We are a start-up that moves dense, awkward loads to places where a crane or truck can't go. We need a heavy-lift cargo multicopter, and we want the first ones with our field crews this year, so that they can fly, break and repair them and tell us what to change. Crews repair with hand tools, far from a workshop.

The reference load is two steel blocks of 50.5 kg, each 150 × 210 × 205 mm. The crew puts them in by hand from the side while the aircraft stands on its feet. They must be held against shifting, shielded from the air stream, and visible for a last check. Batteries are charged off the aircraft.

It flies outdoors in dry weather at 0 to 35 °C, from small platforms and rough ground. The crew must see at a glance which end is the nose. Someone on the ground must be able to cut all drive power even if the flight computer has hung, and one broken wire must not do so by accident.

| Need | Target or limit |
|---|---|
| Payload | 101 kg |
| Hover with that payload | 6 minutes |
| Full thrust over loaded weight | at least 1.4 |
| Mass with batteries, unloaded | at most 130 kg |
| Space with propellers turning | 4.2 m long, 2.8 m wide, 1.1 m high |
| Clearance under the load | at least 150 mm |
| Loaded touchdown, no repair after | 0.8 m/s, also without lift |
| One motor, its battery or its controller lost | still lands under control, loaded |
| Battery change | no tools |
| Volume | 10 a year |

# The design

**Fitting enough rotor into 2.8 m**

I start with the weight. With 101 kg of load and an aircraft near 115 kg I have 216 kg to hold up, or 2,120 N. The losable motor asks for many rotors, each with its own battery and controller. Sixteen 813 mm propellers (32 × 13 inches) suit motors that I can buy.

In one layer with 906 mm between axes, I find room for only fourteen in the 4.2 × 2.8 m space, even in staggered rows. So I stack them in eight coaxial pairs. The lower rotor works in the upper one's wash, and I accept that loss.

Eight pairs on a regular octagon at that spacing are 3.0 m wide in the best orientation. I stretch the ring instead: four stations at x ±454, y ±1,430 and four at x ±855, y ±618. The smallest gap between neighbouring discs is 93 mm. Over the turning tips this is 3.67 × 2.52 m.

Eight arms into the centre would need eight bending joints there. I use four long arms, splayed 12°, and lay two straight cross tubes over them. The thrust at both ends of a cross tube bends it evenly, so the saddles mainly pass on upright force.

**Thrust, current and minutes**

Loaded hover asks 265 N of each pair, near 3,900 rpm and at most 5.8 N m a motor. A 135 rpm/V outrunner gives 0.071 N m per ampere. It is rated for 6.9 N m and peaks at 10 N m, near 140 A. At 4,900 rpm its back-EMF is 36 V, which leaves 8 V of a 44.4 V pack for losses. I then expect 420 N a pair. The propeller bolts straight to the bell, with no gearbox.

Each motor has a 12-cell, 6.8 Ah pack, so there are 4.8 kWh on board. I estimate 60 to 76 A in hover. An 80 A fuse would sit at 95% of its rating at 76 A, so I take a 125 A slow-blow one. The battery leads behind it are 16 mm².

Packs and controllers ride in pods beside their motors, which keeps the heavy leads short. The pods are open at both ends, and their aluminium flanks cool the controllers. The propeller hub's inner face is 27 mm beyond the pod's ridge. Lower blades bend toward the pod under thrust, so that gap needs measuring at full throttle.

**A touchdown goes through the arm**

I design for 1 m/s, to have something in hand over the required 0.8. With an estimated 400 N/mm at each leg and 54 kg on it, the foot force is v√(km) = 4.6 kN, or 5.2 kN if the rotors give no lift. For drift I add 1,000 N sideways.

The foot stands 470 mm outboard of the body clamp and 674 mm below the arm's axis, so the arm sees 5.2 kN × 0.47 m + 1 kN × 0.67 m = 3.1 kN m. A 60 × 56 mm carbon tube has a section modulus of 5.1 cm³ and would see 610 MPa. I bond a 55.7 × 52 mm carbon liner inside, out to 560 mm from the waist. That makes 8.9 cm³ and about 350 MPa. The leg's dowel holes pierce this stretch, so one arm must be loaded to proof.

The leg is 60 × 50 × 5 mm 6061 tube, leaning 30°. Its top sees 5.2 kN × 317 mm and 1 kN × 622 mm over 12.85 cm³, plus thrust: 181 MPa. Metal beside a weld keeps only about 103 MPa. A much thicker wall would add mass and a stiffer blow, so I have the welded leg solution-treated and aged back to T6, at 240 MPa. Its plate is drilled and tapped afterwards, so quench distortion doesn't move the holes.

The foot's two cheeks are 6 mm 7075. On rough ground two diagonal feet can land first, and at 0.8 m/s each then takes 6.4 kN (108 kg in the same sum). Cheeks of 4 mm would see up to 535 MPa with the sideways load, past yield. At 6 mm I estimate at most 357 MPa, which still rules out 5052 and 6061. Each 12 mm foot bar takes 3.2 kN spread over 90 mm of a 103 mm span: 47 N m, or 276 MPa. 6061 would yield there, so the bars are 7075 too.

**Hanging and loading the box**

Lifting 101 kg up under the aircraft is no job for a crew. The box goes up empty, between four lugs with lead-ins, and takes four ball lock pins. The crew then loads it through a side door and lashes each block with two crossing straps through slots in the floor. With 1,000 N of drift at each foot, a block pulls 0.9 kN on its 5 kN straps. Clear polycarbonate walls keep the air stream off and show the lashings.

A 1 m/s touchdown puts nearly 10 g on the payload (4 × 5.2 kN over 216 kg). I estimate at least 360 MPa in the long floor rails, so those are 7075 angle. The short rails stay 6061, close to yield.

**Making ten a year**

Ten aircraft need 160 motor mounts but only ten hatch lids, so I avoid hard tooling. Nodes, clamps, saddles and mounts are milled from plate, and most are halves that serve both above and below the tube. Body plates, beams, trays, flanks and cheeks are laser-cut, and bent where needed. Rails and posts are sawn stock angle. The lid is thermoformed over a simple tool, and the lamp noses are printed in nylon. Motors, propellers, controllers, packs, tubes, pins, hinge and latch are bought.

**Wires and stopping**

One loom for each station runs inside the tubes, through a rubber gland in the waist node. For a cross tube it climbs through a lined hole in the saddle. It carries commands, telemetry, battery-switch enables and the lamp pair.

Every flight pack has a normally-off solid-state switch. Two stop loops, each with its own radio receiver, hold the drives enabled. Either loop is enough, so one broken wire in a loop stops nothing. The stop button opens both and cuts all sixteen rails without the flight controller. Two avionics supplies each have their own pack, fuse and switch.

**Building and servicing**

The bottom plate gets its beams and avionics, then the arms go into the lower clamp halves, and the upper halves and roof close over them. Legs, cross tubes, trays and motors follow. A motor is screwed to its mount before the mount goes on the tube, because its screws enter from the tube side. Propellers go on late, with the master switches off. In the field, four wing studs free a hood, and a pack then comes out by its straps and plugs. Six such studs free the lid over the avionics packs. A leg comes off by four bolts, with a hex key. An arm has bonded parts, so crews need finished spares; that swap is to be tried.

**Check against the brief**

- Payload, 101 kg: on paper 8 × 420 N lifts the 2,120 N; a full-load flight is to come.
- Hover, 6 minutes: missed with these packs. 6.8 Ah lasts 6.8 minutes at 60 A but 5.4 at 76 A, down to empty. With a fifth left for landing it is 5.4 and 4.3 minutes. At 76 A six minutes take 7.6 Ah with no reserve for landing, so larger packs are needed, sized from the current measured with their weight on board; they cost mass and pod room.
- Thrust ratio: 8 × 420 N over 2,120 N is 1.58. With the aircraft at 130 kg it falls to 1.48, little above 1.4 for a thrust that I only expect, so it has to be confirmed on a stand.
- Mass: my first budget was 97 kg and the loads use 115 kg; the 6 mm foot cheeks make it 116 kg. That meets 130 kg, but it leaves only 14 kg for the larger packs and a second flight controller. That may not do: at 130 kg the 76 A grow to about 84 A, and six minutes with a fifth left for landing take 10.5 Ah. At the present 2 kg for 6.8 Ah that adds 17 kg, so the packs need cells that hold more for their weight and size; to be weighed.
- Space: met, at 3.67 × 2.52 m and 0.92 m high over the top propeller screws.
- Clearance: met, 187 mm under the floor's screw heads.
- Touchdown at 0.8 m/s: about 4.3 kN a foot without lift, inside my 5.2 kN case if all four feet land together; to be drop-tested, also on uneven ground. Two diagonal feet landing first take 6.4 kN each, which the bars and cheeks are sized for if both bars of a foot share it. A stone under one bar puts 552 MPa in it, or up to 975 if the stone is narrow, past yield: missed until the bars are thicker, with cheeks, leg and arm worked out for it too. With the aircraft at 130 kg, two feet landing first with both bars sharing take 6.7 kN each: 289 MPa in the bars, up to 373 in the cheeks, about 430 in the arm and 219 in the leg, close to its 240. So before release one arm is loaded to 6.7 kN at its foot, plus 1 kN outward, with its clamps and leg on. At 1 m/s the short rails and plywood floor have little left, so crews inspect them after any harder landing.
- One drive lost: even with the opposite motor idled, fourteen give about 2,940 N; the control of it is to be tested. There is only one flight controller, and its loss isn't covered. Since that would drop 216 kg, a second one must take over all sixteen commands by itself. That is missed: it needs a new hub board, and how the second one notices the failure and takes over has to be worked out. The model has neither this nor the larger packs, and both hold up release, as do the thicker foot bars.
- Drive cut-off: met in the circuit while both receivers work, and checked before each arming. One that fails in flight must open its own loop, or the button cuts nothing; that has yet to be specified.
- Nose visible: white lamps in front and red behind, still to be judged in full sun; if 2 W is too dim, stronger ones are needed.
- Dry weather, 0 to 35 °C: not shown; the drives' heat and the cold packs' voltage have to be worked out.
- Battery change without tools: met for the sixteen flight packs, with the propeller turned across the pod, and for the two avionics packs. These lie under a lid that screws would close to bare hands, so it has six captive wing studs, as on the hoods.
- Ten a year: met, with no dies or moulds to wait for beyond the lid's tool. Delivery this year stays open until the larger packs and second flight controller have dates.

design.py (build123d, millimetres) builds the pieces and their assembly, and ends with product, the parts list, where each made piece names the folder of its shop programs. Its other words: bodies: what moves as one, the first standing still; joins: how the copies of a body hold; joints: a tree, each at 0 in the pose drawn; after: joints that move first; holds_by: the pair that keeps a setting, or hand, or load; stops: copies that meet at the end of a range; order: each copy with the way it comes from, and how far; show: about six seconds of the product at work; carries: the load of its use; yearly: how many are made in a year; spec: the ratings, loads, sizes and flows of such a product; drives: what moves each axis; tools: tool points with their payload; balances: it walks, flies, swims or balances; harnesses: wires and cables with their ends, holds and runs, cut to length. Part 1 of 3:

FILE: design.py
"""Heavy-lift cargo multicopter: sixteen rotors in eight coaxial pairs, on four splayed arms and two cross tubes."""

from functools import cache
from math import atan, cos, degrees, exp, pi, radians, sin, tan, tanh

from build123d import *


# ---- Layout
SPLAY = 12  # of each long arm from the fore-and-aft line
WAIST_X = 150  # where the axes of a front and a rear arm meet
ARM_REACH = 1462  # waist to motor axis
ARM_Z = 674
CROSS_Y = 618
CROSS_REACH = 855
CROSS_RISE = 68  # cross tube above long arm
QUARTERS = [(-1, -1), (1, -1), (1, 1), (-1, 1)]
CLEAR = {3: 3.4, 4: 4.5, 5: 5.5, 6: 6.6}  # ISO 273 medium holes
PITCH = {3: 0.5, 4: 0.7, 5: 0.8, 6: 1.0}
RIVET_D, RIVET_HOLE = 4.8, 5
JST, SOCKET_DEPTH = {"GH": (1.25, 4.2), "PH": (2, 4.5)}, 4  # pitch and height of the mouth

# ---- Tubes
TUBE_D = 60
TUBE_WALL = 2
TUBE_ROOT = 28  # from the waist
LEAD_HOLE, LEAD_X = 14, -330  # where the controllers' signal leads leave the tube
GROMMET_HEAD, GROMMET_BORE, GROMMET_LIP, GROMMET_BARB = 19, 10, 1.5, 0.6
RISER_HOLE, RISER_D, RISER_WALL, RISER_L = 14.2, 14, 1.5, 16  # loom way at the crossing and its rubber lining
SLEEVE_D, SLEEVE_BORE, SLEEVE_L = 55.7, 52, 58
SLEEVE_FLANGE, SLEEVE_END, SLEEVE_HOLE = 2, 8, 24
LINER_END = 560  # a liner doubles each long arm's wall from the root sleeve to beyond the leg
DOWEL_D, DOWEL_L, DOWEL_HOLE = 4, 8, 4.1  # ISO 2338; clocks each motor head on its tube
POD_DOWEL_X, POD_DOWEL_L, TRAY_DOWEL_HOLE = -140, 10, 4.3  # places and clocks each pod by its upper tray

# ---- Split clamps
SPLIT = 0.5  # each half stops short of the tube's middle, so that the bolts squeeze
CLAMP_W, CLAMP_H, CLAMP_T = 90, 42, 16
CLAMP_BOLT_Y = 38
CLAMP_EDGE = 0.5  # chamfer that keeps the seat's edges off the carbon
KEY_D, KEY_L = 8, (16, 24)  # ISO 2338; these key the upper and the lower leg clamps to the arm
KEY_SEAT, KEY_HOLE, KEY_PLATE_HOLE = 7.98, 8.1, 8.5  # in clamp, arm and leg plate
INSIDE_R = 6.5
BODY_CLAMP_S = 300
LEG_CLAMP_S = (385, 497)
NODE_END_S = 132  # its outer bolts
NODE_SHELL_W, NODE_SHELL_H = 67, 22
NODE_SPINE_W, NODE_SPINE_H = 48, 33
NODE_BEND_R = 60
GLAND_W, GLAND_H, GLAND_T, GLAND_X = 24, 24, 6, -34
GLAND_HOLE, GLAND_PITCH = 6.5, 11  # a loom is 5.9 across, and 6.5 in its braid
CROSS_T, CAP_WALL, EAR_H = 24, 4, 14
SADDLE_LAP = 2  # each seat of the crossing saddle reaches past its middle
SADDLE_TAP = 14

# ---- Centre body
BODY_L, BODY_WAIST_W, BODY_CORNER_R = 630, 460, 6
PLATE_T = 2
BEAM_T, BEAM_R, BEAM_FLANGE = 1.5, 1.5, 22
SIDE_BEAM_OFFSET = 76  # outer face from the arm's axis
SIDE_BEAM_S = (45, 334)  # its flanges along the arm
SIDE_RIVET_S = (65, 190, 315)
END_BEAM_L, END_BEAM_Y = 328, 313
END_RIVET_X, BEAM_RIVET_IN = (-141, -47, 47, 141), 12.5
HATCH_W, HATCH_L, HATCH_R = 200, 480, 30
LID_T, LID_H, LID_RIM, LID_SLOPE = 2, 16, 18, 16
LID_HOLE, LID_RING_D = 6.2, 6.9  # room for the plastic to move, and the ring that keeps a stud in it
LID_STUDS = [(x, y) for x in (-109, 109) for y in (-190, 0, 190)]

# ---- Legs and feet
LEG_W, LEG_DEPTH, LEG_R = 60, 50, 10
LEG_WALL = 5  # sized for a leg that is heat-treated back to T6 after welding
LEG_LEAN = 30
LEG_TOP_S, LEG_END_Z = 453, 42
LEG_PLATE_L, LEG_PLATE_T = 136, 10
GUSSET_T, GUSSET_H, GUSSET_LAND = 5, 50, 2
SIDE_GUSSET_S, SIDE_GUSSET_W, HEEL_GUSSET_L = 467, 14, 40
FOOT_S = 770
FOOT_BOLT_Z = (54, 84)
FOOT_T, FOOT_APEX_R, FOOT_TIP_R, FOOT_ARCH = 6, 12, 7, 18
FOOT_FLARE, FOOT_KINKS = 12, (40, 142)
FOOT_KINK_R = 48  # eight thicknesses, to spare thick 7075-T6 from cracks
FOOT_WINDOW = [(54, 24), (126, 15), (54, 54)]
FOOT_SLOT_L, FOOT_SLOT_W, FOOT_SLOT_Z = 48, 12, 34
FOOT_BAR_X, FOOT_BAR_D, FOOT_BAR_TAP = 161, 12, 12
PAD_D, PAD_L, PAD_GRIP = 18, 90, 0.8
SPACER_D, SPACER_WALL, SPACER_PLAY, SPACER_HOLE = 10, 1.5, 0.2, 10.3

# ---- Motor heads; x runs outward along the tube from the motor axis
MOUNT_L, MOUNT_W, MOUNT_H, MOUNT_EAR_W = 56, 66, 64, 92
MOUNT_DECK, MOUNT_WALL, MOUNT_R = 6, 3, 8.5
MOUNT_SCREW, MOUNT_SPOT_D = (22, 39), 10
MOTOR_D, MOTOR_H, MOTOR_BASE_H = 80, 56, 9
MOTOR_CROWN, MOTOR_NECK_D, MOTOR_FLANGE_T, MOTOR_SEAT = 5, 25, 7, 78
BELL_SEAM_Z, BELL_SEAM_DEPTH = (38, 41), 0.4
MOTOR_PCD, MOTOR_PILOT = 40, 20  # four M5
STATOR_D, STATOR_BORE, STATOR_Z, STATOR_H, COIL_END = 70, 32, 13, 35, 3
STATOR_TEETH, MAGNETS, MAGNET_T, AIR_GAP, YOKE_T = 24, 28, 2.5, 0.5, 2
BELL_SKIRT_Z, BELL_CAP_Z = 10, 52
SHAFT_D, BEARING_D, BEARING_W = 12, 28, 8  # bearing 6001
BEARING_Z = (3, 42)
LEAD_AZIMUTH = 125  # where the phase leads leave the base

# ---- Propellers
PROP_HUB_H, PROP_PILOT, PROP_PCD = 26, 10, 30  # pilot and four M4
PROP_D, PROP_PITCH, BLADE_SECTIONS = 813, 330, 16  # 32 x 13 inches
ROOT_CHORD, TIP_CHORD, CHORD_SWELL = 60, 22, 8
ROOT_THICK, TIP_THICK, HUB_SWELL, HUB_BLEND = 14, 3.5, 29, 60
BLADE_TAPER, BLADE_CAMBER = 0.5, 0.04
WASHER_D, WASHER_T = 44, 4
STACK_D, STACK_BORE, STACK_PAIR_T, STACK_H, STACK_FREE = 12, 4.2, 1.2, 4, 4.8  # disc springs that follow the wood
BLADE_POSE = [20, 35, 45, 15, 25, 10, 30, 20, 35, 15, 15, 30, 25, 40, 20, 30]

# ---- Lamps
NOSE_ROOT_W, NOSE_W, NOSE_H, NOSE_R = 70, 110, 106, 30
NOSE_FLARE, NOSE_L, NOSE_WALL, NOSE_END = 36, 52, 2, 3
NOSE_SCREW_Y = 19
LAMP_DROP = 12
LAMP_D, LAMP_DEPTH, LAMP_BEZEL_D, LAMP_BEZEL_T = 54, 18, 76, 3
LAMP_PCD, LAMP_BOSS_D, LAMP_BOSS_H, LAMP_PILOT = 66, 8, 11, 2.3
LENS_D, LENS_H = 44, 12

# ---- Pods
POD_MOUTH, POD_L, POD_W, POD_H = -62, 363, 120, 230
POD_FLAT, POD_SLOPE = 76, 25
FLANK_T, FLANK_R, FLANK_LIP = 1.2, 1.5, 20
HOOD_T, HOOD_START = 0.6, 2
HOOD_STUD_X, HOOD_STUD_UP = (-100, -405), 12
STUD_D, STUD_HOLE, STUD_RING_D, STUD_NECK, STUD_LUG_T = 4.8, 5.2, 5.9, 2, 1.5  # quarter-turn fastener
STUD_HEAD_D, STUD_HEAD_T, STUD_WING = 9, 1.5, (13, 1.5, 6)
CATCH_SHANK, CATCH_D, CATCH_BORE, CATCH_H, CATCH_FLOOR = 8, 10, 6.2, 5, 1  # its receptacle
POD_SADDLE_X = (-125, -385)
POD_SADDLE_T, POD_SADDLE_H, POD_SADDLE_W, POD_BAR_H, POD_SADDLE_R = 8, 35, 83, 9, 4.5
POD_BOLT_Y, POD_BOLT_TAP, POD_TAP = 36, 10, 8
PACK_L, PACK_W, PACK_H, PACK_X = 290, 58, 56, -255
PACK_SOCKET_Z, PACK_SOCKET_D, CUSHION_T = (20, 37), 7, 2  # AS150 contacts
BALANCE_SOCKET = (40, 6)  # JST XH 15 for the charger: cell taps and thermistor
TRAY_T, TRAY_W, TRAY_STOP_W, TRAY_STOP_H = 1.5, 100, 40, 11
TRAY_WINDOWS, TRAY_WINDOW = (-217, -295), (66, 40)
TRAY_NOTCH_X, TRAY_NOTCH_L, TRAY_NOTCH_Y = -283, 86, 31
STRAP_X, STRAP_W, STRAP_T = (-160, -352), 20, 1.5
ESC_L, ESC_H, ESC_T, ESC_X = 100, 56, 22, -205
ESC_SCREWS = [(-42, -20), (42, 20)]
ESC_PHASE_Y, ESC_PHASE_PITCH, ESC_PHASE_D, ESC_SIGNAL = 8.5, 10, 6, (10, -19)  # its sockets
CUTOFF_L, CUTOFF_W, CUTOFF_H, CUTOFF_AT, CUTOFF_SCREWS = 70, 16, 22, (-195, 40), 30  # fused battery switch
CUTOFF_INLET_Z, CUTOFF_OUTLET_Z, CUTOFF_ENABLE_Z, CUTOFF_BRIDGE = 14, 8, 18, (10, 4, 3)  # its lead, sockets and tie bridge

# ---- Cargo box
BOX_W, BOX_L, BOX_H, BOX_Z = 392, 582, 424, 190
ANGLE_W, ANGLE_T = 30, 3
WALL_T, WALL_H, WALL_PLAY = 3, 362, 1
WALL_HOLE = 6.5  # M5, with room for the pane to expand
BOX_SCREW_IN, RAIL_SCREW_Z = 20, 20
WALL_SCREW_Z = (50, 158, 266, 374)
FLOOR_T = 9
FLOOR_SCREW_Y = 200
MAT_T = 2
HANGER_IN, HANGER_Z = 17, 408
PIN_D, PIN_GRIP, PIN_TIP, PIN_BALL, PIN_OVER = 8, 20, 8, 3, 9.5  # ball lock pin
PIN_HOLE, PIN_SLOT = 8.2, 11
LUG_T, LUG_W, LUG_H = 14, 26, 48
LUG_SIDE_PLAY, LUG_END_PLAY, LUG_LEAD, LUG_LEAD_ANGLE = 1.5, 1, 8, 30
LUG_STOP_L, LUG_STOP_T, LUG_RELIEF_R, LUG_LEAD_R = 17, 9, 5.5, 1
DOOR_Z, DOOR_GAP, DOOR_SWING = (10, 376), 2, 159  # one long wall opens until it meets the leg
HINGE_W, HINGE_T, HINGE_PIN, HINGE_END, HINGE_STAGGER, KNUCKLES = 40, 1.5, 4, 12, 12, 12
STRIKE_W = 35
LATCH_D, LATCH_FLATS, LATCH_L, LATCH_PLAY, LATCH_HEAD_D, LATCH_HEAD_T = 19, 16, 10, 0.4, 24, 2.5  # quarter-turn latch
SPINDLE_D, SPINDLE_SQUARE, LATCH_WING = 12, 8, (36, 5, 16)
CAM_L, CAM_W, CAM_T, CAM_LAP, CAM_RAMP = 35, 16, 2, 8, 15
LASHING_W, LASHING_SLOT, RATCHET = 25, 7, (26, 32, 100)
WEIGHT = (150, 210, 205)  # the 101 kg load as two plain steel blocks
WEIGHT_AT, WEIGHT_EDGE = [(-70, -140), (70, 140)], 4

# ---- Avionics, all inside, on top of or under the body
HUB_W, HUB_L, HUB_T, HUB_LIFT, HUB_R = 110, 130, 1.6, 25, 3
HUB_HOLES, HUB_HOLE = [(sx * 49, sy * 52) for sx, sy in QUARTERS], 3.2
HUB_ARM_Y = (11.5, 34.5)  # sockets for a long arm and for a cross arm
HUB_LINKS = {"J9": -34, "J10": -17, "J11": 0, "J12": 17, "J13": 34}  # x of the sockets toward the flight controller
LINK_NETS = {"J9": ["+5V_A", "SENSE_A", "GND", "GND"], "J10": [None, *[f"PWM{k}" for k in range(1, 9)], "GND"],
             "J11": ["TLM", "SEL0", "SEL1", "SEL2", "SEL3", "STOP_A", "STOP_B", "GND"],
             "J12": [None, *[f"PWM{k}" for k in range(9, 17)], "GND"], "J13": ["+5V_B", "SENSE_B", "GND", "GND"]}
HUB_SIDES = {"stop": (14, 47), "pack": (16, 31), "master": (18, 16), "arming": (20, 5)}  # socket number of side A, and x of side B
FC_SIZE, FC_Y = (92, 56, 24), 150
FC_PORT_Z, FC_SIDE_PORT_Y, FC_RANGER_X = 14, -19, -25
FC_SCREWS, FC_TRAY, FC_TRAY_WINDOW = [(sx * 36, sy * 18) for sx, sy in QUARTERS], (88, 88), (52, 64)
DAMPER_D, DAMPER_H, DAMPER_NECK, DAMPER_LIP, DAMPER_WALL = 15, 13, 8, 1.5, 1.5  # 140 g on four of 0.6 N/mm swing at 21 Hz
DAMPERS = [(sx * 36, sy * 36) for sx, sy in QUARTERS]
RADIO_SIZE, RADIO_AT = (28, 44, 14), [(-112, 174), (112, 174), (-76, 174)]  # stop links A and B, control link
UNIT_SCREWS = 30  # spacing under receivers, rangefinder and mast
AUX_SIZE, AUX_AT = (106, 34, 30), [(-45, -175), (45, -175)]
AUX_SOCKET, AUX_SOCKET_Z = (10.2, 5.2), 18  # XT30
RANGER_SIZE, RANGER_AT = (20, 40, 14), (-234, 215)
MAST_AT, MAST_H, PUCK_D = (0, 285), 60, 50
UNIT_LEAD_HOLE = 12
AERIAL_AT, SMA_D = [(-140, 272), (140, 272), (-60, 272)], 6.35  # SMA bulkhead 1/4-36
SWITCH_AT, SWITCH_BUSH, SWITCH_SIZE = [(-40, -268), (40, -268), (0, -268)], 6, (13, 12, 14)  # masters A and B, arming
PANEL_HOLE = 6.5

# ---- Sizes that follow from those above
TUBE_R = TUBE_D / 2
TUBE_TIP = MOUNT_L / 2
ROOT_BOLT_S = TUBE_ROOT + TUBE_TIP
LINER_START = TUBE_ROOT + SLEEVE_L - SLEEVE_FLANGE
NODE_TOWER_S = (ROOT_BOLT_S, NODE_END_S)
CROSS_S = CROSS_Y / cos(radians(SPLAY))
CROSS_X = WAIST_X + CROSS_Y * tan(radians(SPLAY))
DECK_Z, ROOF_Z = ARM_Z - CLAMP_H, ARM_Z + CLAMP_H
BELLY_Z = DECK_Z - PLATE_T
LEG_TOP_Z = DECK_Z - LEG_PLATE_T
LEG_L = (LEG_TOP_Z - LEG_END_Z) / cos(radians(LEG_LEAN))
FOOT_SPREAD = (FOOT_KINKS[1] - FOOT_KINKS[0]) * tan(radians(FOOT_FLARE))
HEEL_GUSSET_Y = LEG_W / 2 - LEG_R - GUSSET_T / 2  # beside the leg's corners, where its wall is stiff
SPACER_L = LEG_W - SPACER_PLAY
FOOT_BAR_L = LEG_W + 2 * FOOT_SPREAD
POD_X = POD_MOUTH - POD_L / 2
FLANK_IN = POD_W / 2 - FLANK_T
FLANK_SCREW_Z = POD_SADDLE_H - POD_BAR_H / 2
TRAY_TOP = POD_SADDLE_H + TRAY_T
PACK_Z = TRAY_TOP + CUSHION_T
AUX_Z = DECK_Z + CUSHION_T
NOSE_X = TUBE_TIP + SLEEVE_FLANGE
PROP_Z = MOUNT_H + MOTOR_SEAT + PROP_HUB_H / 2
BOX_FLOOR_TOP = BOX_Z + ANGLE_T + FLOOR_T
LUG_DECK = BELLY_Z - BOX_Z - BOX_H  # the posts stop on it with their pin holes in line
DOOR_W = BOX_L - 2 * (ANGLE_W + DOOR_GAP)
HINGE_X, HINGE_LIFT = -(DOOR_W + DOOR_GAP) / 2, HINGE_PIN / 2 + HINGE_T
HINGE_SCREW_X = ANGLE_W - BOX_SCREW_IN + DOOR_GAP / 2
STRIKE_X = BOX_L / 2 - ANGLE_T - WALL_T - WALL_PLAY - STRIKE_W  # its free edge
LATCH_AT = (STRIKE_X + CAM_LAP - CAM_L, BOX_H / 2)
CAM_Z = -LATCH_L - LATCH_PLAY / 2

UP = (Align.CENTER, Align.CENTER, Align.MIN)
DOWN = (Align.CENTER, Align.CENTER, Align.MAX)
FOOTED = (Align.CENTER, Align.MIN)
FLIP = Rot(180, 0, 0)
HALVES = (Location(), FLIP)


def facing(point, way):
    """A place whose z points along way."""
    return Plane(origin=point, z_dir=way).location


def ring(pcd, count=4, start=45):
    return [Rot(0, 0, start + 360 * k / count) * Pos(pcd / 2, 0) for k in range(count)]


def on_arm(s, out, sx=1, sy=1):
    """Plan position of the point s along a long arm and out to its outer side."""
    a = radians(SPLAY)
    return sx * (WAIST_X + s * sin(a) + out * cos(a)), sy * (s * cos(a) - out * sin(a))


def on_lip(x, up, lift=0.0, side=1, level=1):
    """A place on the outer face of a pod flank's lip, with z square to it."""
    a = radians(POD_SLOPE)
    y, z = POD_W / 2 - up * sin(a) + lift * cos(a), POD_FLAT / 2 + up * cos(a) + lift * sin(a)
    return Plane((x, side * y, level * z), x_dir=(1, 0, 0), z_dir=(0, side * cos(a), level * sin(a))).location


def bent_section(points, thickness, radius):
    """The section of a sheet whose middle runs through points, with that inside bend radius."""
    with BuildSketch() as section:
        with BuildLine():
            FilletPolyline(*points, radius=radius + thickness / 2)
        trace(line_width=thickness)
    return section.sketch


def jst_socket(series, pins, at, out, row):
    """The hollow of a socket in a bought unit's case."""
    pitch, height = JST[series]
    with BuildPart() as hollow:
        with Locations(Plane(at, x_dir=row, z_dir=out)):
            Box(pitch * pins + 2, height, SOCKET_DEPTH, align=DOWN)
    return hollow.part


def corners_at(sketch, points):
    return [v for v in sketch.vertices() if any(abs(v.X - x) + abs(v.Y - y) < 0.01 for x, y in points)]


NODE_BOLTS = [on_arm(s, w, *q) for q in QUARTERS for s in NODE_TOWER_S for w in (-CLAMP_BOLT_Y, CLAMP_BOLT_Y)] + [on_arm(ROOT_BOLT_S, 0, *q) for q in QUARTERS]
BODY_BOLTS = NODE_BOLTS + [on_arm(BODY_CLAMP_S, w, *q) for q in QUARTERS for w in (-CLAMP_BOLT_Y, CLAMP_BOLT_Y)]
NODE_HOLES = [(x - WAIST_X, y) for x, y in NODE_BOLTS if x > 0]
BEAM_RIVETS = [on_arm(s, SIDE_BEAM_OFFSET - BEAM_RIVET_IN, *q) for q in QUARTERS for s in SIDE_RIVET_S]
BEAM_RIVETS += [(x, sy * (END_BEAM_Y - BEAM_RIVET_IN)) for sy in (-1, 1) for x in END_RIVET_X]
BELLY_SCREWS = [(x, y + dy * UNIT_SCREWS / 2) for x, y in RADIO_AT for dy in (-1, 1)]
RANGER_SCREWS = [(RANGER_AT[0], RANGER_AT[1] + dy * UNIT_SCREWS / 2) for dy in (-1, 1)]
MAST_SCREWS = [(MAST_AT[0] + dx * UNIT_SCREWS / 2, MAST_AT[1]) for dx in (-1, 1)]
LEG_PLATE_HOLES = [(sx * (LEG_CLAMP_S[1] - LEG_CLAMP_S[0]) / 2, sy * CLAMP_BOLT_Y) for sx, sy in QUARTERS]
LEG_PLACE = Pos(LEG_TOP_S, 0, LEG_TOP_Z) * Rot(0, -LEG_LEAN, 0)
LEG_HOLES = [(LEG_PLACE.inverse() * Pos(FOOT_S, 0, z)).position for z in FOOT_BOLT_Z]
LUG_ORIGIN = (BOX_W / 2 + LUG_SIDE_PLAY, BOX_L / 2 - HANGER_IN)
LUG_BOLTS = [(x - LUG_ORIGIN[0], y - LUG_ORIGIN[1]) for x, y in (on_arm(BODY_CLAMP_S, w) for w in (-CLAMP_BOLT_Y, CLAMP_BOLT_Y))]
MOUNT_THROUGH = [(k * MOUNT_SCREW[0], k * MOUNT_SCREW[1]) for k in (-1, 1)]
MOUNT_TAPPED = [(x, -y) for x, y in MOUNT_THROUGH]
KEY_HOLES = [(KEY_HOLE, s, side) for s in LEG_CLAMP_S for side in (-1, 1)]
HINGE_HOLES = {-1: WALL_SCREW_Z, 1: [z - HINGE_STAGGER for z in WALL_SCREW_Z]}  # in the leaf on the post, and on the door
DOOR_HOLES = [(HINGE_X + HINGE_SCREW_X, z) for z in HINGE_HOLES[1]]


# ---------------------------------------------------------------- Tubes and connectors

def carbon_tube(start, end, lead_holes, upright_holes, outside=TUBE_D, bore=TUBE_D - 2 * TUBE_WALL):
    """An upright hole is (diameter, x, 1) in the upper wall and (diameter, x, -1) in the lower."""
    with BuildPart() as tube:
        with BuildSketch(Plane.YZ.offset(start)):
            Circle(outside / 2)
            Circle(bore / 2, mode=Mode.SUBTRACT)
        extrude(amount=end - start)
        for x in lead_holes:
            with Locations((x, 0, 0)):
                Cylinder(LEAD_HOLE / 2, 2 * TUBE_D, rotation=(90, 0, 0), mode=Mode.SUBTRACT)
        for d, x, side in upright_holes:
            with Locations((x, 0, side * TUBE_R)):
                Cylinder(d / 2, TUBE_R, mode=Mode.SUBTRACT)
    return tube.part


def make_long_tube():
    holes = [(CLEAR[6], ROOT_BOLT_S, -1), (CLEAR[6], ROOT_BOLT_S, 1), *KEY_HOLES, (RISER_HOLE, CROSS_S, 1)]
    holes += [(DOWEL_HOLE, ARM_REACH + x, 1) for x in (POD_DOWEL_X, 0)]
    return carbon_tube(TUBE_ROOT, ARM_REACH + TUBE_TIP, [ARM_REACH + LEAD_X], holes)


def make_tube_liner():
    """Bonded into a long arm under the node, body and leg clamps, where it is squeezed and bent most."""
    return carbon_tube(LINER_START, LINER_END, [], KEY_HOLES, SLEEVE_D, SLEEVE_BORE)


def make_cross_tube():
    end, lead_x = CROSS_REACH + TUBE_TIP, CROSS_REACH + LEAD_X
    holes = [(RISER_HOLE, sx * CROSS_X, -1) for sx in (-1, 1)] + [(DOWEL_HOLE, sx * (CROSS_REACH + x), 1) for sx in (-1, 1) for x in (POD_DOWEL_X, 0)]
    return carbon_tube(-end, end, [-lead_x, lead_x], holes)


def make_tube_sleeve():
    """Bonded into each tube end against crushing; it takes the cross bolt at a root, and the dowel and lamp nose at a tip."""
    with BuildPart() as sleeve:
        Cylinder(SLEEVE_D / 2, SLEEVE_L, align=UP)
        chamfer(sleeve.edges().sort_by(Axis.Z)[-1], 0.5)
        Cylinder(TUBE_R - 1, SLEEVE_FLANGE, align=UP)
        with Locations((0, 0, SLEEVE_END)):
            Cylinder(SLEEVE_BORE / 2, SLEEVE_L, align=UP, mode=Mode.SUBTRACT)
        Hole(SLEEVE_HOLE / 2)
        with Locations((0, -NOSE_SCREW_Y), (0, NOSE_SCREW_Y)):
            Hole(4 / 2)
        with Locations(facing((0, 0, SLEEVE_FLANGE + TUBE_TIP), (1, 0, 0))):
            Cylinder(DOWEL_HOLE / 2, TUBE_R, align=UP, mode=Mode.SUBTRACT)
        with Locations(facing((0, 0, SLEEVE_FLANGE + TUBE_TIP), (0, 1, 0))):
            Hole(CLEAR[6] / 2)
    return sleeve.part


def make_dowel(d, length):
    with BuildPart() as dowel:
        Cylinder(d / 2, length, align=UP)
        chamfer(dowel.edges().filter_by(GeomType.CIRCLE), d / 10)
    return dowel.part


def make_riser_lining():
    """Keeps the loom off the drilled edges of both tubes at a crossing."""
    with BuildPart() as lining:
        Cylinder(RISER_D / 2, RISER_L)
        Hole(RISER_D / 2 - RISER_WALL)
    return lining.part


@cache
def make_clamp_half():
    with BuildPart() as clamp:
        with BuildSketch(Plane.YZ):
            with Locations((0, SPLIT)):
                Rectangle(CLAMP_W, CLAMP_H - SPLIT, align=FOOTED)
            Circle(TUBE_R, mode=Mode.SUBTRACT)
        extrude(amount=CLAMP_T / 2, both=True)
        chamfer(clamp.faces().filter_by(Axis.X).edges(), CLAMP_EDGE)
        Hole(KEY_SEAT / 2)
        with Locations((0, -CLAMP_BOLT_Y), (0, CLAMP_BOLT_Y)):
            Hole(CLEAR[6] / 2)
    return clamp.part


def node_path(reach):
    """The axes of a front and a rear arm, as three points with a sharp corner at the waist."""
    x, y = reach * sin(radians(SPLAY)), reach * cos(radians(SPLAY))
    return [(x, -y), (0, 0), (x, y)]


def node_axis():
    with BuildLine() as axis:
        FilletPolyline(*node_path(NODE_END_S + 1.5 * CLAMP_T), radius=NODE_BEND_R)
    return axis.wire()


def node_plan(width):
    """One storey of the waist node: a band along both arms with a cross bar at each pair of bolts."""
    band = bent_section(node_path(NODE_END_S), width, NODE_BEND_R - width / 2)
    local = lambda s, w, sy: (on_arm(s, w)[0] - WAIST_X, on_arm(s, w, 1, sy)[1])
    with BuildSketch() as plan:
        add(band)
        for sy in (-1, 1):
            with Locations(*[local(s, 0, sy) for s in NODE_TOWER_S]):
                Rectangle(CLAMP_W, CLAMP_T, rotation=-sy * SPLAY)
        roots = [local(s + ds * CLAMP_T / 2, dw * width / 2, sy) for s in NODE_TOWER_S for ds, dw in QUARTERS for sy in (-1, 1)]
        fillet(corners_at(plan, roots), INSIDE_R)
    return plan.sketch


def make_waist_node():
    """Half of the split socket that joins a front arm to the rear arm behind it."""
    shell, spine = node_plan(NODE_SHELL_W), node_plan(NODE_SPINE_W)
    with BuildPart() as node:
        with BuildSketch(Plane.XY.offset(SPLIT)):
            add(shell)
        extrude(amount=NODE_SHELL_H - SPLIT)
        with BuildSketch(Plane.XY.offset(NODE_SHELL_H)):
            add(spine)
        extrude(amount=NODE_SPINE_H - NODE_SHELL_H)
        with BuildSketch(Plane.XY.offset(NODE_SPINE_H)):
            for sy in (-1, 1):
                with Locations(*[node_path(s)[1 + sy] for s in NODE_TOWER_S]):
                    Rectangle(CLAMP_W, CLAMP_T, rotation=-sy * SPLAY)
        extrude(amount=CLAMP_H - NODE_SPINE_H)
        path = node_axis()
        with BuildSketch(Plane(path @ 0, x_dir=(0, 0, -1), z_dir=path % 0)):
            Circle(TUBE_R)
        sweep(path=path, mode=Mode.SUBTRACT)
        with Locations((-TUBE_R, 0, 0)):
            Box(TUBE_R, GLAND_W, GLAND_H, mode=Mode.SUBTRACT)  # the looms leave here
        with Locations(*NODE_HOLES):
            Hole(CLEAR[6] / 2)
    return node.part


def make_loom_gland():
    with BuildPart() as gland:
        Box(GLAND_H, GLAND_W, GLAND_T, align=UP)
        with GridLocations(GLAND_PITCH, GLAND_PITCH, 2, 2):
            Hole(GLAND_HOLE / 2)
    return gland.part


@cache
def make_crossing_saddle_right():
    """Seats a cross tube (above, along x) on a long arm (below); the loom climbs through its middle."""
    height = CROSS_RISE / 2 - SPLIT + SADDLE_LAP
    seats = [Pos(0, 0, CROSS_RISE / 2) * FLIP, Pos(0, 0, -CROSS_RISE / 2) * Rot(0, 0, 90 - SPLAY)]
    with BuildPart() as saddle:
        with Locations(*[seat * Pos(0, 0, SPLIT) for seat in seats]):
            Box(CROSS_T, CLAMP_W, height, align=UP)
            with Locations((0, -CLAMP_BOLT_Y), (0, CLAMP_BOLT_Y)):
                Cylinder(5 / 2, SADDLE_TAP, align=UP, mode=Mode.SUBTRACT)
        with BuildSketch() as web:
            Rectangle(CROSS_T, CLAMP_W)
            Rectangle(CROSS_T, CLAMP_W, rotation=90 - SPLAY)
            fillet(web.vertices().sort_by_distance((0, 0, 0))[:4], INSIDE_R)
        extrude(amount=SADDLE_LAP, both=True)
        with Locations(*seats):
            Cylinder(TUBE_R, CLAMP_W, rotation=(0, 90, 0), mode=Mode.SUBTRACT)
        Hole(RISER_HOLE / 2)
    return saddle.part


def make_crossing_saddle_left():
    right = make_crossing_saddle_right()
    with BuildPart() as saddle:
        mirror(right, Plane.YZ)
    return saddle.part


def make_crossing_cap():
    outer = TUBE_R + CAP_WALL
    with BuildPart() as cap:
        with BuildSketch(Plane.YZ) as profile:
            Circle(outer)
            Rectangle(CLAMP_W, 2 * EAR_H)
            fillet(profile.vertices().filter_by(lambda v: abs(v.Y - EAR_H) < 0.01 and abs(v.X) < outer), INSIDE_R)
            Circle(TUBE_R, mode=Mode.SUBTRACT)
            with Locations((0, SPLIT)):
                Rectangle(CLAMP_W, TUBE_D, align=FOOTED, mode=Mode.INTERSECT)
        extrude(amount=CROSS_T / 2, both=True)
        with Locations((0, -CLAMP_BOLT_Y, EAR_H), (0, CLAMP_BOLT_Y, EAR_H)):
            Hole(CLEAR[5] / 2)
            Cylinder(MOUNT_SPOT_D / 2, outer, align=UP, mode=Mode.SUBTRACT)
    return cap.part


# ---------------------------------------------------------------- Centre body

def body_outline():
    """The waisted plan of both body plates, with the bolt and rivet holes that they share."""
    waist, end = BODY_WAIST_W / 2, BODY_WAIST_W / 2 + BODY_L / 2 * tan(radians(SPLAY))
    with BuildSketch() as plan:
        Polygon((waist, 0), (end, BODY_L / 2), (-end, BODY_L / 2), (-waist, 0), (-end, -BODY_L / 2), (end, -BODY_L / 2), align=None)
        fillet(plan.vertices(), BODY_CORNER_R)
        with Locations(*BODY_BOLTS):
            Circle(CLEAR[6] / 2, mode=Mode.SUBTRACT)
        with Locations(*BEAM_RIVETS):
            Circle(RIVET_HOLE / 2, mode=Mode.SUBTRACT)
    return plan.sketch


def make_bottom_plate():
    with BuildPart() as plate:
        extrude(body_outline(), PLATE_T)
        with Locations(*HUB_HOLES, *BELLY_SCREWS, *RANGER_SCREWS):
            Hole(CLEAR[3] / 2)
        with Locations(*[(x, FC_Y + y) for x, y in DAMPERS]):
            Hole(DAMPER_NECK / 2)
        with Locations(RANGER_AT):
            Hole(UNIT_LEAD_HOLE / 2)
        with BuildSketch():
            with Locations(*AUX_AT), GridLocations(AUX_SIZE[1] + 2 * STRAP_T, 0, 2, 1):
                SlotCenterToCenter(STRAP_W, 2 * STRAP_T, rotation=90)
        extrude(amount=PLATE_T, mode=Mode.SUBTRACT)
    return plate.part


def make_top_plate():
    with BuildPart() as plate:
        extrude(body_outline(), PLATE_T)
        with BuildSketch():
            RectangleRounded(HATCH_W, HATCH_L, HATCH_R)
        extrude(amount=PLATE_T, mode=Mode.SUBTRACT)
        with Locations(*LID_STUDS):
            Hole(CATCH_SHANK / 2)
        with Locations(*AERIAL_AT, *SWITCH_AT):
            Hole(PANEL_HOLE / 2)
        with Locations(*MAST_SCREWS):
            Hole(CLEAR[3] / 2)
        with Locations(MAST_AT):
            Hole(UNIT_LEAD_HOLE / 2)
    return plate.part


def make_side_beam():
    """A channel, kinked at the waist to follow both arms; its origin is the body's centre."""
    middle, edge, knee = SIDE_BEAM_OFFSET - BEAM_T / 2, CLAMP_H - BEAM_T / 2, CLAMP_H - BEAM_T - BEAM_R
    start, end = SIDE_BEAM_S
    web = bent_section([on_arm(end, middle, 1, -1), (WAIST_X + middle / cos(radians(SPLAY)), 0), on_arm(end, middle)], BEAM_T, BEAM_R)
    toe = BEAM_FLANGE - BEAM_T / 2
    channel = bent_section([(toe, -edge), (0, -edge), (0, edge), (toe, edge)], BEAM_T, BEAM_R)
    along = Vector(sin(radians(SPLAY)), cos(radians(SPLAY)), 0)
    with BuildPart() as beam:
        with BuildSketch(Plane(on_arm(start, middle), x_dir=(-along.Y, along.X, 0), z_dir=along)):
            add(channel)
        extrude(amount=end - start)
        mirror(about=Plane.XZ)
        extrude(web, knee, both=True)
        with Locations(*[on_arm(s, SIDE_BEAM_OFFSET - BEAM_RIVET_IN, 1, sy) for sy in (-1, 1) for s in SIDE_RIVET_S]):
            Hole(RIVET_HOLE / 2)
    return beam.part


def make_end_beam():
    edge, web = CLAMP_H - BEAM_T / 2, -BEAM_T / 2
    channel = bent_section([(-BEAM_FLANGE, -edge), (web, -edge), (web, edge), (-BEAM_FLANGE, edge)], BEAM_T, BEAM_R)
    with BuildPart() as beam:
        with BuildSketch(Plane.YZ):
            add(channel)
        extrude(amount=END_BEAM_L / 2, both=True)
        with Locations(*[(x, -BEAM_RIVET_IN) for x in END_RIVET_X]):
            Hole(RIVET_HOLE / 2)
    return beam.part


def lid_crown(z, grow=0.0):
    """The raised middle of the lid, standing on z."""
    with BuildPart() as crown:
        for height, inset in ((0, 0), (LID_H, LID_SLOPE)):
            with BuildSketch(Plane.XY.offset(z + height)):
                RectangleRounded(HATCH_W + 2 * (grow - inset), HATCH_L + 2 * (grow - inset), HATCH_R + grow - inset)
        loft()
        fillet(crown.edges().group_by(Axis.Z)[-1], 6 + z)
    return crown.part


def make_hatch_lid():
    outside, inside = lid_crown(LID_T, LID_T * tan(radians(45 / 2))), lid_crown(0)
    with BuildPart() as lid:
        with BuildSketch():
            RectangleRounded(HATCH_W + 2 * LID_RIM, HATCH_L + 2 * LID_RIM, LID_RIM)
        extrude(amount=LID_T)
        add(outside)
        add(inside, mode=Mode.SUBTRACT)
        with Locations(*LID_STUDS):
            Hole(LID_HOLE / 2)
    return lid.part


# ---------------------------------------------------------------- Legs and feet

def make_leg():
    """Rectangular tube along -z, mitred level at both ends."""
    level = Plane(Rot(0, LEG_LEAN, 0))
    with BuildPart() as leg:
        with BuildSketch(Plane.XY.offset(LEG_W)):
            RectangleRounded(LEG_DEPTH, LEG_W, LEG_R)
            RectangleRounded(LEG_DEPTH - 2 * LEG_WALL, LEG_W - 2 * LEG_WALL, LEG_R - LEG_WALL, mode=Mode.SUBTRACT)
        extrude(amount=-LEG_L - 2 * LEG_W)
        split(bisect_by=level, keep=Keep.BOTTOM)
        split(bisect_by=level.offset(LEG_END_Z - LEG_TOP_Z), keep=Keep.TOP)
        with Locations(*LEG_HOLES):
            Cylinder(SPACER_HOLE / 2, 2 * LEG_W, rotation=(90, 0, 0), mode=Mode.SUBTRACT)
    return leg.part


def make_leg_plate():
    with BuildPart() as plate:
        with BuildSketch():
            RectangleRounded(LEG_PLATE_L, CLAMP_W + 4, 5)
            with Locations(*LEG_PLATE_HOLES):
                Circle(6 / 2, mode=Mode.SUBTRACT)
            with GridLocations(LEG_CLAMP_S[1] - LEG_CLAMP_S[0], 0, 2, 1):
                Circle(KEY_PLATE_HOLE / 2, mode=Mode.SUBTRACT)
        extrude(amount=LEG_PLATE_T)
    return plate.part


def gusset(width, lean):
    """Fills the corner between the leg plate (along x) and a face of the leg that leans away from it."""
    foot = -GUSSET_H * tan(radians(lean))
    with BuildPart() as plate:
        with BuildSketch():
            Polygon((0, 0), (foot, -GUSSET_H), (foot + GUSSET_LAND, -GUSSET_H), (width, -GUSSET_LAND), (width, 0), align=None)
        extrude(amount=GUSSET_T / 2, both=True)
    return plate.part


def make_side_gusset():
    return gusset(SIDE_GUSSET_W, 0)


def make_heel_gusset():
    return gusset(HEEL_GUSSET_L, LEG_LEAN)


def make_foot_cheek():
    """A pierced triangle, flat on the leg in the middle and flared toward both tips; y is up, z away from the leg."""
    near, far = FOOT_KINKS
    reach, bar_z, apex_z = FOOT_BAR_X + 2 * FOOT_TIP_R, PAD_D / 2, FOOT_BOLT_Z[1]
    half = [(near, FOOT_T / 2), (far, FOOT_T / 2 + FOOT_SPREAD), (reach, FOOT_T / 2 + FOOT_SPREAD)]
    section = bent_section([(-x, z) for x, z in reversed(half)] + half, FOOT_T, FOOT_KINK_R)
    tip, apex = Vector(FOOT_BAR_X, bar_z), Vector(0, apex_z)
    lean = (FOOT_APEX_R - FOOT_TIP_R) / (tip - apex).length
    run = (tip - apex).normalized()
    normal = run * lean + Vector(-run.Y, run.X) * (1 - lean ** 2) ** 0.5
    wing = Plane(Pos(near, 0, FOOT_T / 2) * Rot(0, -FOOT_FLARE, 0))
    with BuildPart() as form:
        with BuildSketch():
            with BuildLine():
                crest = RadiusArc((0, apex_z + FOOT_APEX_R), apex + normal * FOOT_APEX_R, FOOT_APEX_R)
                slope = Line(crest @ 1, tip + normal * FOOT_TIP_R)
                toe = RadiusArc(slope @ 1, (FOOT_BAR_X, bar_z - FOOT_TIP_R), FOOT_TIP_R)
                Polyline(toe @ 1, (near / 2, FOOT_ARCH), (0, FOOT_ARCH))
                mirror(about=Plane.YZ)
            make_face()
            with Locations((0, FOOT_SLOT_Z)):
                SlotOverall(FOOT_SLOT_L, FOOT_SLOT_W, mode=Mode.SUBTRACT)
        extrude(amount=FOOT_SPREAD + FOOT_T)
        with BuildSketch(Plane.XZ):
            add(section)
        extrude(amount=-2 * apex_z, mode=Mode.INTERSECT)
    with BuildPart() as cheek:
        thicken(form.faces().filter_by(lambda face: face.normal_at().Z < -0.9), -FOOT_T)  # edges square to the sheet
        with BuildSketch(wing) as window:
            Polygon(*[(x - near, y) for x, y in FOOT_WINDOW], align=None)
            fillet(window.vertices(), FOOT_T)
        cutter = extrude(amount=FOOT_T, both=True, mode=Mode.PRIVATE)
        add(cutter, mode=Mode.SUBTRACT)
        mirror(cutter, Plane.YZ, mode=Mode.SUBTRACT)
        with Locations(*[(0, z) for z in FOOT_BOLT_Z]):
            Hole(CLEAR[6] / 2)
        with Locations((-FOOT_BAR_X, bar_z), (FOOT_BAR_X, bar_z)):
            Hole(CLEAR[5] / 2)
    return cheek.part


def make_foot_bar():
    with BuildPart() as bar:
        Cylinder(FOOT_BAR_D / 2, FOOT_BAR_L)
        chamfer(bar.edges().filter_by(GeomType.CIRCLE), 0.5)
        with Locations((0, 0, -FOOT_BAR_L / 2), (0, 0, FOOT_BAR_L / 2)):
            Cylinder(5 / 2, 2 * FOOT_BAR_TAP, mode=Mode.SUBTRACT)
    return bar.part


def make_foot_spacer():
    """Lies in both walls of the leg, so that a foot bolt cannot crush them."""
    with BuildPart() as spacer:
        Cylinder(SPACER_D / 2, SPACER_L)
        Hole(SPACER_D / 2 - SPACER_WALL)
    return spacer.part


def make_foot_pad():
    with BuildPart() as pad:
        Cylinder(PAD_D / 2, PAD_L)
        Hole((FOOT_BAR_D - PAD_GRIP) / 2)
    return pad.part


# ---------------------------------------------------------------- Motor heads

def make_motor_mount():
    """Half of a split head: a seat on the tube, two uprights and a deck for one motor."""
    ceiling = MOUNT_H - MOUNT_DECK
    with BuildSketch() as window:
        Rectangle(MOUNT_W - 2 * MOUNT_WALL, ceiling, align=FOOTED)
        Circle(TUBE_R + MOUNT_WALL, mode=Mode.SUBTRACT)
        fillet(window.vertices(), MOUNT_R)
    with BuildPart() as mount:
        with BuildSketch(Plane.YZ) as profile:
            with Locations((0, SPLIT)):
                Rectangle(MOUNT_W, MOUNT_H - SPLIT, align=FOOTED)
                Rectangle(MOUNT_EAR_W, EAR_H - SPLIT, align=FOOTED)
            fillet(corners_at(profile, [(-MOUNT_W / 2, EAR_H), (MOUNT_W / 2, EAR_H)]), MOUNT_R)
            Circle(TUBE_R, mode=Mode.SUBTRACT)
            add(window.sketch, mode=Mode.SUBTRACT)
        extrude(amount=MOUNT_L / 2, both=True)
        with Locations(*[(x, y, EAR_H) for x, y in MOUNT_THROUGH]):
            Hole(CLEAR[5] / 2)
            Cylinder(MOUNT_SPOT_D / 2, MOUNT_H, align=UP, mode=Mode.SUBTRACT)
        with Locations(*MOUNT_TAPPED):
            Hole(5 / 2)
        with Locations(*[(x, y, EAR_H) for x, y in MOUNT_TAPPED]):
            Cylinder(MOUNT_SPOT_D / 2, MOUNT_H, align=UP, mode=Mode.SUBTRACT)
        with Locations(*ring(MOTOR_PCD)):
            Hole(CLEAR[5] / 2)
            Cylinder(MOUNT_SPOT_D / 2, ceiling - MOUNT_R, align=UP, mode=Mode.SUBTRACT)  # way in for the motor screws
        with Locations((0, 0, ceiling)):
            Cylinder(MOTOR_PILOT / 2, MOUNT_DECK, align=UP, mode=Mode.SUBTRACT)
        Hole(DOWEL_HOLE / 2)
    return mount.part


def make_motor_base():
    with BuildPart() as base:
        Cylinder(MOTOR_D / 2, MOTOR_BASE_H, align=UP)
        chamfer(base.edges().sort_by(Axis.Z)[0], 1)
        Cylinder(STATOR_BORE / 2, BEARING_Z[1] + BEARING_W, align=UP)
        Cylinder(MOTOR_PILOT / 2 - 0.1, 2, align=DOWN)
        Hole(SHAFT_D / 2 + 2.5)
        with Locations(*[(0, 0, z) for z in BEARING_Z]):
            Cylinder(BEARING_D / 2, BEARING_W, align=UP, mode=Mode.SUBTRACT)
        with Locations(*ring(MOTOR_PCD)):
            Hole(5 / 2)
        with PolarLocations(0.38 * MOTOR_D, 4):
            Hole(6)  # cooling air
    return base.part


def make_motor_stator():
    with BuildPart() as stator:
        with Locations((0, 0, STATOR_Z + STATOR_H / 2)):
            Cylinder(STATOR_D / 2, STATOR_H)
            Cylinder(STATOR_D / 2 - 2, STATOR_H + 2 * COIL_END)
            with PolarLocations(STATOR_D / 2, STATOR_TEETH):
                Box(STATOR_D / 3, 1.5, MOTOR_H, mode=Mode.SUBTRACT)
        Hole(STATOR_BORE / 2)
    return stator.part

def make_motor_bearing():
    with BuildPart() as bearing:
        Cylinder(BEARING_D / 2, BEARING_W, align=UP)
        Hole(SHAFT_D / 2)
        with BuildSketch(Plane.XY, Plane.XY.offset(BEARING_W)):  # the seals lie below the rings
            Circle(BEARING_D / 2 - 2.2)
            Circle(SHAFT_D / 2 + 2.5, mode=Mode.SUBTRACT)
        extrude(amount=0.4, both=True, mode=Mode.SUBTRACT)
    return bearing.part


def make_motor_bell():
    with BuildPart() as bell:
        with BuildSketch(Plane.XZ):
            rim, neck, crown, under = MOTOR_D / 2, MOTOR_NECK_D / 2, MOTOR_H + MOTOR_CROWN, MOTOR_SEAT - MOTOR_FLANGE_T
            Polygon((rim - YOKE_T, BELL_SKIRT_Z), (rim, BELL_SKIRT_Z), (rim, MOTOR_H - 3), (rim - 3, MOTOR_H), (neck + 3, crown), (neck, crown + 3), (neck, under),
                    (WASHER_D / 2, under), (WASHER_D / 2, MOTOR_SEAT), (SHAFT_D / 2, MOTOR_SEAT), (SHAFT_D / 2, BELL_CAP_Z), (rim - YOKE_T, BELL_CAP_Z), align=None)
            with Locations((rim, BELL_SEAM_Z[0])):
                Rectangle(2 * BELL_SEAM_DEPTH, BELL_SEAM_Z[1] - BELL_SEAM_Z[0], align=FOOTED, mode=Mode.SUBTRACT)
        revolve(axis=Axis.Z)
        with PolarLocations(0.36 * MOTOR_D, 8):
            Hole(6)  # cooling air
        with Locations(*[Pos(0, 0, MOTOR_SEAT) * at for at in ring(PROP_PCD)]):
            Cylinder(4 / 2, MOTOR_FLANGE_T, align=DOWN, mode=Mode.SUBTRACT)
    return bell.part


def make_motor_magnets():
    inner = STATOR_D / 2 + AIR_GAP
    with BuildPart() as magnets:
        with BuildSketch(Plane.XY.offset(STATOR_Z)):
            Circle(inner + MAGNET_T)
            Circle(inner, mode=Mode.SUBTRACT)
            with PolarLocations(inner, MAGNETS):
                Rectangle(1.5 * MAGNET_T, 1, mode=Mode.SUBTRACT)
        extrude(amount=STATOR_H)
    return magnets.part


def make_motor_shaft():
    """With its collar above the bearings, its circlip below them and the propeller's pilot."""
    journal, collar, top = SHAFT_D / 2 - 0.02, SHAFT_D / 2 + 2, BEARING_Z[1] + BEARING_W + 0.05
    clip, pilot, end = BEARING_Z[0] - 0.05, PROP_PILOT / 2 - 0.05, MOTOR_SEAT + PROP_HUB_H + WASHER_T - 1
    with BuildPart() as shaft:
        with BuildSketch(Plane.XZ):
            Polygon((0, 0), (journal, 0), (journal, clip - 1), (collar, clip - 1), (collar, clip), (journal, clip), (journal, top), (collar, top), (collar, BELL_CAP_Z),
                    (SHAFT_D / 2, BELL_CAP_Z), (SHAFT_D / 2, MOTOR_SEAT - 1), (pilot, MOTOR_SEAT - 1), (pilot, end - 1), (pilot - 1, end), (0, end), align=None)
        revolve(axis=Axis.Z)
    return shaft.part


def blade_section(radius, count=12):
    """The aerofoil at that radius, as two splines. It swells to an oval at the hub; a negative radius lies on the other blade."""
    hub, span = exp(-(radius / HUB_BLEND) ** 2), abs(radius) / (PROP_D / 2)
    chord = ROOT_CHORD + (TIP_CHORD - ROOT_CHORD) * span ** 4 + CHORD_SWELL * sin(pi * span) ** 2
    thickness = TIP_THICK + (ROOT_THICK - TIP_THICK) * (1 - span ** 2) ** 2 + HUB_SWELL * hub
    angle = degrees(atan(PROP_PITCH * radius / (2 * pi * (radius ** 2 + HUB_BLEND ** 2))))
    taper, camber = BLADE_TAPER * tanh(radius / HUB_BLEND), BLADE_CAMBER * chord * (1 - hub)

    def at(t):
        rise = thickness / 2 * sin(t) * (1 + taper * cos(t)) / (1 + taper ** 2 / 3)
        return Vector(chord / 2 * cos(t), rise + camber * (sin(t) ** 2 - 0.5)).rotate(Axis.Z, angle)

    step, edges = pi / count, []
    for start, end in ((0, pi), (pi, 2 * pi)):
        ways = [(at(start + step / 4) - at(start)) * 4, (at(end) - at(end - step / 4)) * 4]
        edges.append(Edge.make_spline([at(start + k * step) for k in range(count + 1)], ways, parameters=list(range(count + 1)), scale=False))
    return Face(Wire(edges))


@cache
def make_propeller_ccw():
    radii = [k * PROP_D / 2 / BLADE_SECTIONS for k in range(-BLADE_SECTIONS, BLADE_SECTIONS + 1)]
    with BuildPart() as propeller:
        loft([Plane.YZ.offset(radius) * blade_section(radius) for radius in radii])
        Box(2 * PROP_D, PROP_D, PROP_HUB_H, mode=Mode.INTERSECT)  # the hub's two seats
        Hole(PROP_PILOT / 2)
        with Locations(*ring(PROP_PCD)):
            Hole(CLEAR[4] / 2)
    return propeller.part


def make_propeller_cw():
    other = make_propeller_ccw()
    with BuildPart() as propeller:
        mirror(other, Plane.XZ)
    return propeller.part


def make_propeller_washer():
    with BuildPart() as washer:
        Cylinder(WASHER_D / 2, WASHER_T, align=UP)
        chamfer(washer.edges().sort_by(Axis.Z)[-1], 1)
        Hole(PROP_PILOT / 2 + 0.25)
        with Locations(*ring(PROP_PCD)):
            Hole(CLEAR[4] / 2)
    return washer.part


def make_propeller_spring():
    """Three nested pairs of disc springs in series, as squeezed under a propeller screw."""
    inner, outer, step, land = STACK_BORE / 2, STACK_D / 2, STACK_H / 3, 1
    with BuildPart() as stack:
        with BuildSketch(Plane.XZ):
            for k, (foot, head, inward) in enumerate([(outer, inner, -land), (inner, outer, land), (outer, inner, -land)]):
                pair = [(foot, 0), (foot + inward, 0), (head, step - STACK_PAIR_T), (head, step), (head - inward, step), (foot, STACK_PAIR_T)]
                with Locations((0, k * step)):
                    Polygon(*pair[::inward], align=None)
        revolve(axis=Axis.Z)
    return stack.part


# ---------------------------------------------------------------- Lamps; z runs outward along the tube, x downward

def make_lamp_nose():
    with BuildPart() as nose:
        for wall, start, end, mode in ((0, 0, NOSE_L, Mode.ADD), (NOSE_WALL, NOSE_END, NOSE_L - NOSE_END, Mode.SUBTRACT)):
            with BuildSketch(Plane.XY.offset(start)):
                RectangleRounded(NOSE_ROOT_W - 2 * wall, NOSE_ROOT_W - 2 * wall, NOSE_R - wall)
            for z in (NOSE_FLARE + wall / 2, end):
                with BuildSketch(Plane.XY.offset(z)), Locations((LAMP_DROP, 0)):
                    RectangleRounded(NOSE_H - 2 * wall, NOSE_W - 2 * wall, NOSE_R - wall)
            loft(ruled=True, mode=mode)
        fillet(nose.faces().sort_by(Axis.Z)[-1].edges(), NOSE_END)
        bosses = [Pos(LAMP_DROP, 0, NOSE_L) * at for at in ring(LAMP_PCD, 3, 0)]
        with Locations(*bosses):
            Cylinder(LAMP_BOSS_D / 2, LAMP_BOSS_H, align=DOWN)
            Cylinder(LAMP_PILOT / 2, LAMP_BOSS_H, align=DOWN, mode=Mode.SUBTRACT)
        with Locations((LAMP_DROP, 0, NOSE_L)):
            Cylinder(LAMP_D / 2 + 0.5, NOSE_END, align=DOWN, mode=Mode.SUBTRACT)
        Cylinder(SLEEVE_HOLE / 2, NOSE_END, align=UP, mode=Mode.SUBTRACT)
        with Locations((0, -NOSE_SCREW_Y), (0, NOSE_SCREW_Y)):
            Cylinder(CLEAR[4] / 2, NOSE_END, align=UP, mode=Mode.SUBTRACT)
    return nose.part


@cache
def make_lamp_body():
    with BuildPart() as lamp:
        Cylinder(LAMP_BEZEL_D / 2, LAMP_BEZEL_T, align=UP)
        chamfer(lamp.edges().sort_by(Axis.Z)[-1], 1)
        with Locations(*ring(LAMP_PCD, 3, 0)):
            Hole(CLEAR[3] / 2)
        Cylinder(LAMP_D / 2, LAMP_DEPTH, align=DOWN)
        add(jst_socket("PH", 2, (-LAMP_DROP, 0, -LAMP_DEPTH), (0, 0, -1), (0, 1, 0)), mode=Mode.SUBTRACT)
    return lamp.part


@cache
def make_lamp_lens():
    with BuildPart() as lens:
        with BuildSketch(Plane.XZ):
            with BuildLine():
                Polyline((0, LENS_H), (0, 0), (LENS_D / 2, 0), (LENS_D / 2, 2))
                TangentArc((0, LENS_H), (LENS_D / 2, 2), tangent=(1, 0))
            make_face()
        revolve(axis=Axis.Z)
    return lens.part


# ---------------------------------------------------------------- Pods

def make_pod_saddle():
    """Half a bulkhead: it clamps the tube and carries a tray and both flanks; the phase leads pass under its bar."""
    under = POD_SADDLE_H - POD_BAR_H
    with BuildPart() as saddle:
        with BuildSketch(Plane.YZ) as profile:
            with Locations((0, SPLIT)):
                Rectangle(POD_SADDLE_W, under - SPLIT, align=FOOTED)
            with Locations((0, under)):
                Rectangle(2 * FLANK_IN, POD_BAR_H, align=FOOTED)
            fillet(corners_at(profile, [(-POD_SADDLE_W / 2, under), (POD_SADDLE_W / 2, under)]), POD_SADDLE_R)
            Circle(TUBE_R, mode=Mode.SUBTRACT)
        extrude(amount=POD_SADDLE_T / 2, both=True)
        with Locations((0, -POD_BOLT_Y)):
            Hole(CLEAR[4] / 2)
        with Locations((0, POD_BOLT_Y, SPLIT), (0, POD_BOLT_Y, POD_SADDLE_H)):  # for the other half's bolt, and for the tray
            Cylinder(4 / 2, 2 * POD_BOLT_TAP, mode=Mode.SUBTRACT)
        with Locations((0, -FLANK_IN, FLANK_SCREW_Z), (0, FLANK_IN, FLANK_SCREW_Z)):
            Cylinder(3 / 2, 2 * POD_TAP, rotation=(90, 0, 0), mode=Mode.SUBTRACT)
    return saddle.part


def make_battery_tray():
    stop, middle = PACK_L / 2 + 2 * TRAY_T, TRAY_T / 2
    stops = bent_section([(PACK_X - stop, TRAY_STOP_H), (PACK_X - stop, middle), (PACK_X + stop, middle), (PACK_X + stop, TRAY_STOP_H)], TRAY_T, TRAY_T)
    with BuildPart() as tray:
        with BuildSketch() as plan:
            with Locations((PACK_X, 0)):
                Rectangle(PACK_L - 2, TRAY_W)
            with Locations((TRAY_NOTCH_X, TRAY_NOTCH_Y)):
                Rectangle(TRAY_NOTCH_L, TRAY_W, align=FOOTED, mode=Mode.SUBTRACT)  # the pack's leads drop to the controller
            fillet(plan.vertices(), 4)
        extrude(amount=TRAY_T)
        with BuildSketch(Plane.XZ):
            add(stops)
        extrude(amount=TRAY_STOP_W / 2, both=True)
        with BuildSketch():
            with Locations(*[(x, 0) for x in TRAY_WINDOWS]):
                RectangleRounded(*TRAY_WINDOW, 8)
            with Locations(*[(x, 0) for x in STRAP_X]), GridLocations(0, PACK_W + 2 * STRAP_T, 1, 2):
                SlotCenterToCenter(STRAP_W, 2 * STRAP_T)
        extrude(amount=TRAY_T, mode=Mode.SUBTRACT)
        with Locations(*[(x, y) for x in POD_SADDLE_X for y in (-POD_BOLT_Y, POD_BOLT_Y)]):
            Hole(CLEAR[4] / 2)
        with Locations((POD_DOWEL_X, 0)):
            Hole(TRAY_DOWEL_HOLE / 2)
        with Locations(CUTOFF_AT), GridLocations(CUTOFF_SCREWS, 0, 2, 1):
            Hole(CLEAR[3] / 2)
    return tray.part


FLANK_SCREWS = [facing((x, POD_W / 2, z), (0, 1, 0)) for x in POD_SADDLE_X for z in (-FLANK_SCREW_Z, FLANK_SCREW_Z)]
CONTROLLER_SCREWS = [facing((ESC_X + x, POD_W / 2, z), (0, 1, 0)) for x, z in ESC_SCREWS]
HOOD_CATCHES = [on_lip(x, HOOD_STUD_UP, -FLANK_T, 1, level) * FLIP for x in HOOD_STUD_X for level in (-1, 1)]
HOOD_STUDS = [on_lip(x, HOOD_STUD_UP, HOOD_T, side) for side in (-1, 1) for x in HOOD_STUD_X]


def make_pod_flank():
    """The flat side of a pod, with a lip under each hood; it is the speed controller's heat sink."""
    lip = on_lip(0, FLANK_LIP, -FLANK_T / 2).position
    y, z = (POD_W - FLANK_T) / 2, POD_FLAT / 2 - FLANK_T / 2 * tan(radians(POD_SLOPE / 2))
    section = bent_section([(lip.Y, -lip.Z), (y, -z), (y, z), (lip.Y, lip.Z)], FLANK_T, FLANK_R)
    with BuildPart() as flank:
        with BuildSketch(Plane.YZ.offset(POD_X)):
            add(section)
        extrude(amount=POD_L / 2, both=True)
        with Locations(*FLANK_SCREWS, *CONTROLLER_SCREWS):
            Hole(CLEAR[3] / 2)
        with Locations(*HOOD_CATCHES):
            Cylinder(CATCH_SHANK / 2, 4 * FLANK_T, mode=Mode.SUBTRACT)
    return flank.part


def make_pod_hood():
    """The round ridge over one pack, open at both ends for cooling air."""
    a = radians(POD_SLOPE)
    hem = on_lip(0, HOOD_START, HOOD_T / 2).position
    peak = hem.Z + hem.Y / tan(a)
    radius = round((peak - POD_H / 2) * sin(a) / (1 - sin(a)))
    section = bent_section([(-hem.Y, hem.Z), (0, peak), (hem.Y, hem.Z)], HOOD_T, radius)
    with BuildPart() as hood:
        with BuildSketch(Plane.YZ.offset(POD_X)):
            add(section)
        extrude(amount=POD_L / 2, both=True)
        with Locations(*HOOD_STUDS):
            Cylinder(STUD_HOLE / 2, 4 * HOOD_T, mode=Mode.SUBTRACT)
    return hood.part


def make_hood_stud(cover=HOOD_T, sheet=FLANK_T, ring_d=STUD_RING_D):
    """Locked: its lugs lie across the receptacle's slot. Unlocked, it slides back in its ring, which keeps it in the hood or lid."""
    grip = cover + sheet + CATCH_H
    with BuildPart() as stud:
        Box(*STUD_WING, align=UP)
        chamfer(stud.edges().filter_by(Axis.Y).group_by(Axis.Z)[-1], 2)
        Cylinder(STUD_HEAD_D / 2, STUD_HEAD_T, align=UP)
        Cylinder(STUD_D / 2, grip - 2 * CATCH_FLOOR, align=DOWN)
        with Locations((0, 0, -cover - 0.1)):
            Cone(STUD_D / 2, ring_d / 2, CATCH_FLOOR, align=DOWN)
        Cylinder(STUD_NECK / 2, grip, align=DOWN)
        with BuildSketch(Plane.XY.offset(-grip)):
            SlotOverall(STUD_D, STUD_NECK + 0.2)
        extrude(amount=-STUD_LUG_T)
    return stud.part


def make_hood_catch():
    """Clinched into the lip from inside, so that the stud pulls it onto its shoulder. Its floor is the sprung cam, into whose detent the stud's lugs snap."""
    with BuildPart() as catch:
        Cylinder(CATCH_D / 2, CATCH_H, align=UP)
        Cylinder(CATCH_SHANK / 2, FLANK_T - 0.1, align=DOWN)
        with Locations((0, 0, CATCH_H - CATCH_FLOOR)):
            Cylinder(CATCH_BORE / 2, 2 * CATCH_H, align=DOWN, mode=Mode.SUBTRACT)
        Box(STUD_NECK + 0.6, STUD_HOLE, CATCH_H, align=UP, mode=Mode.SUBTRACT)
    return catch.part
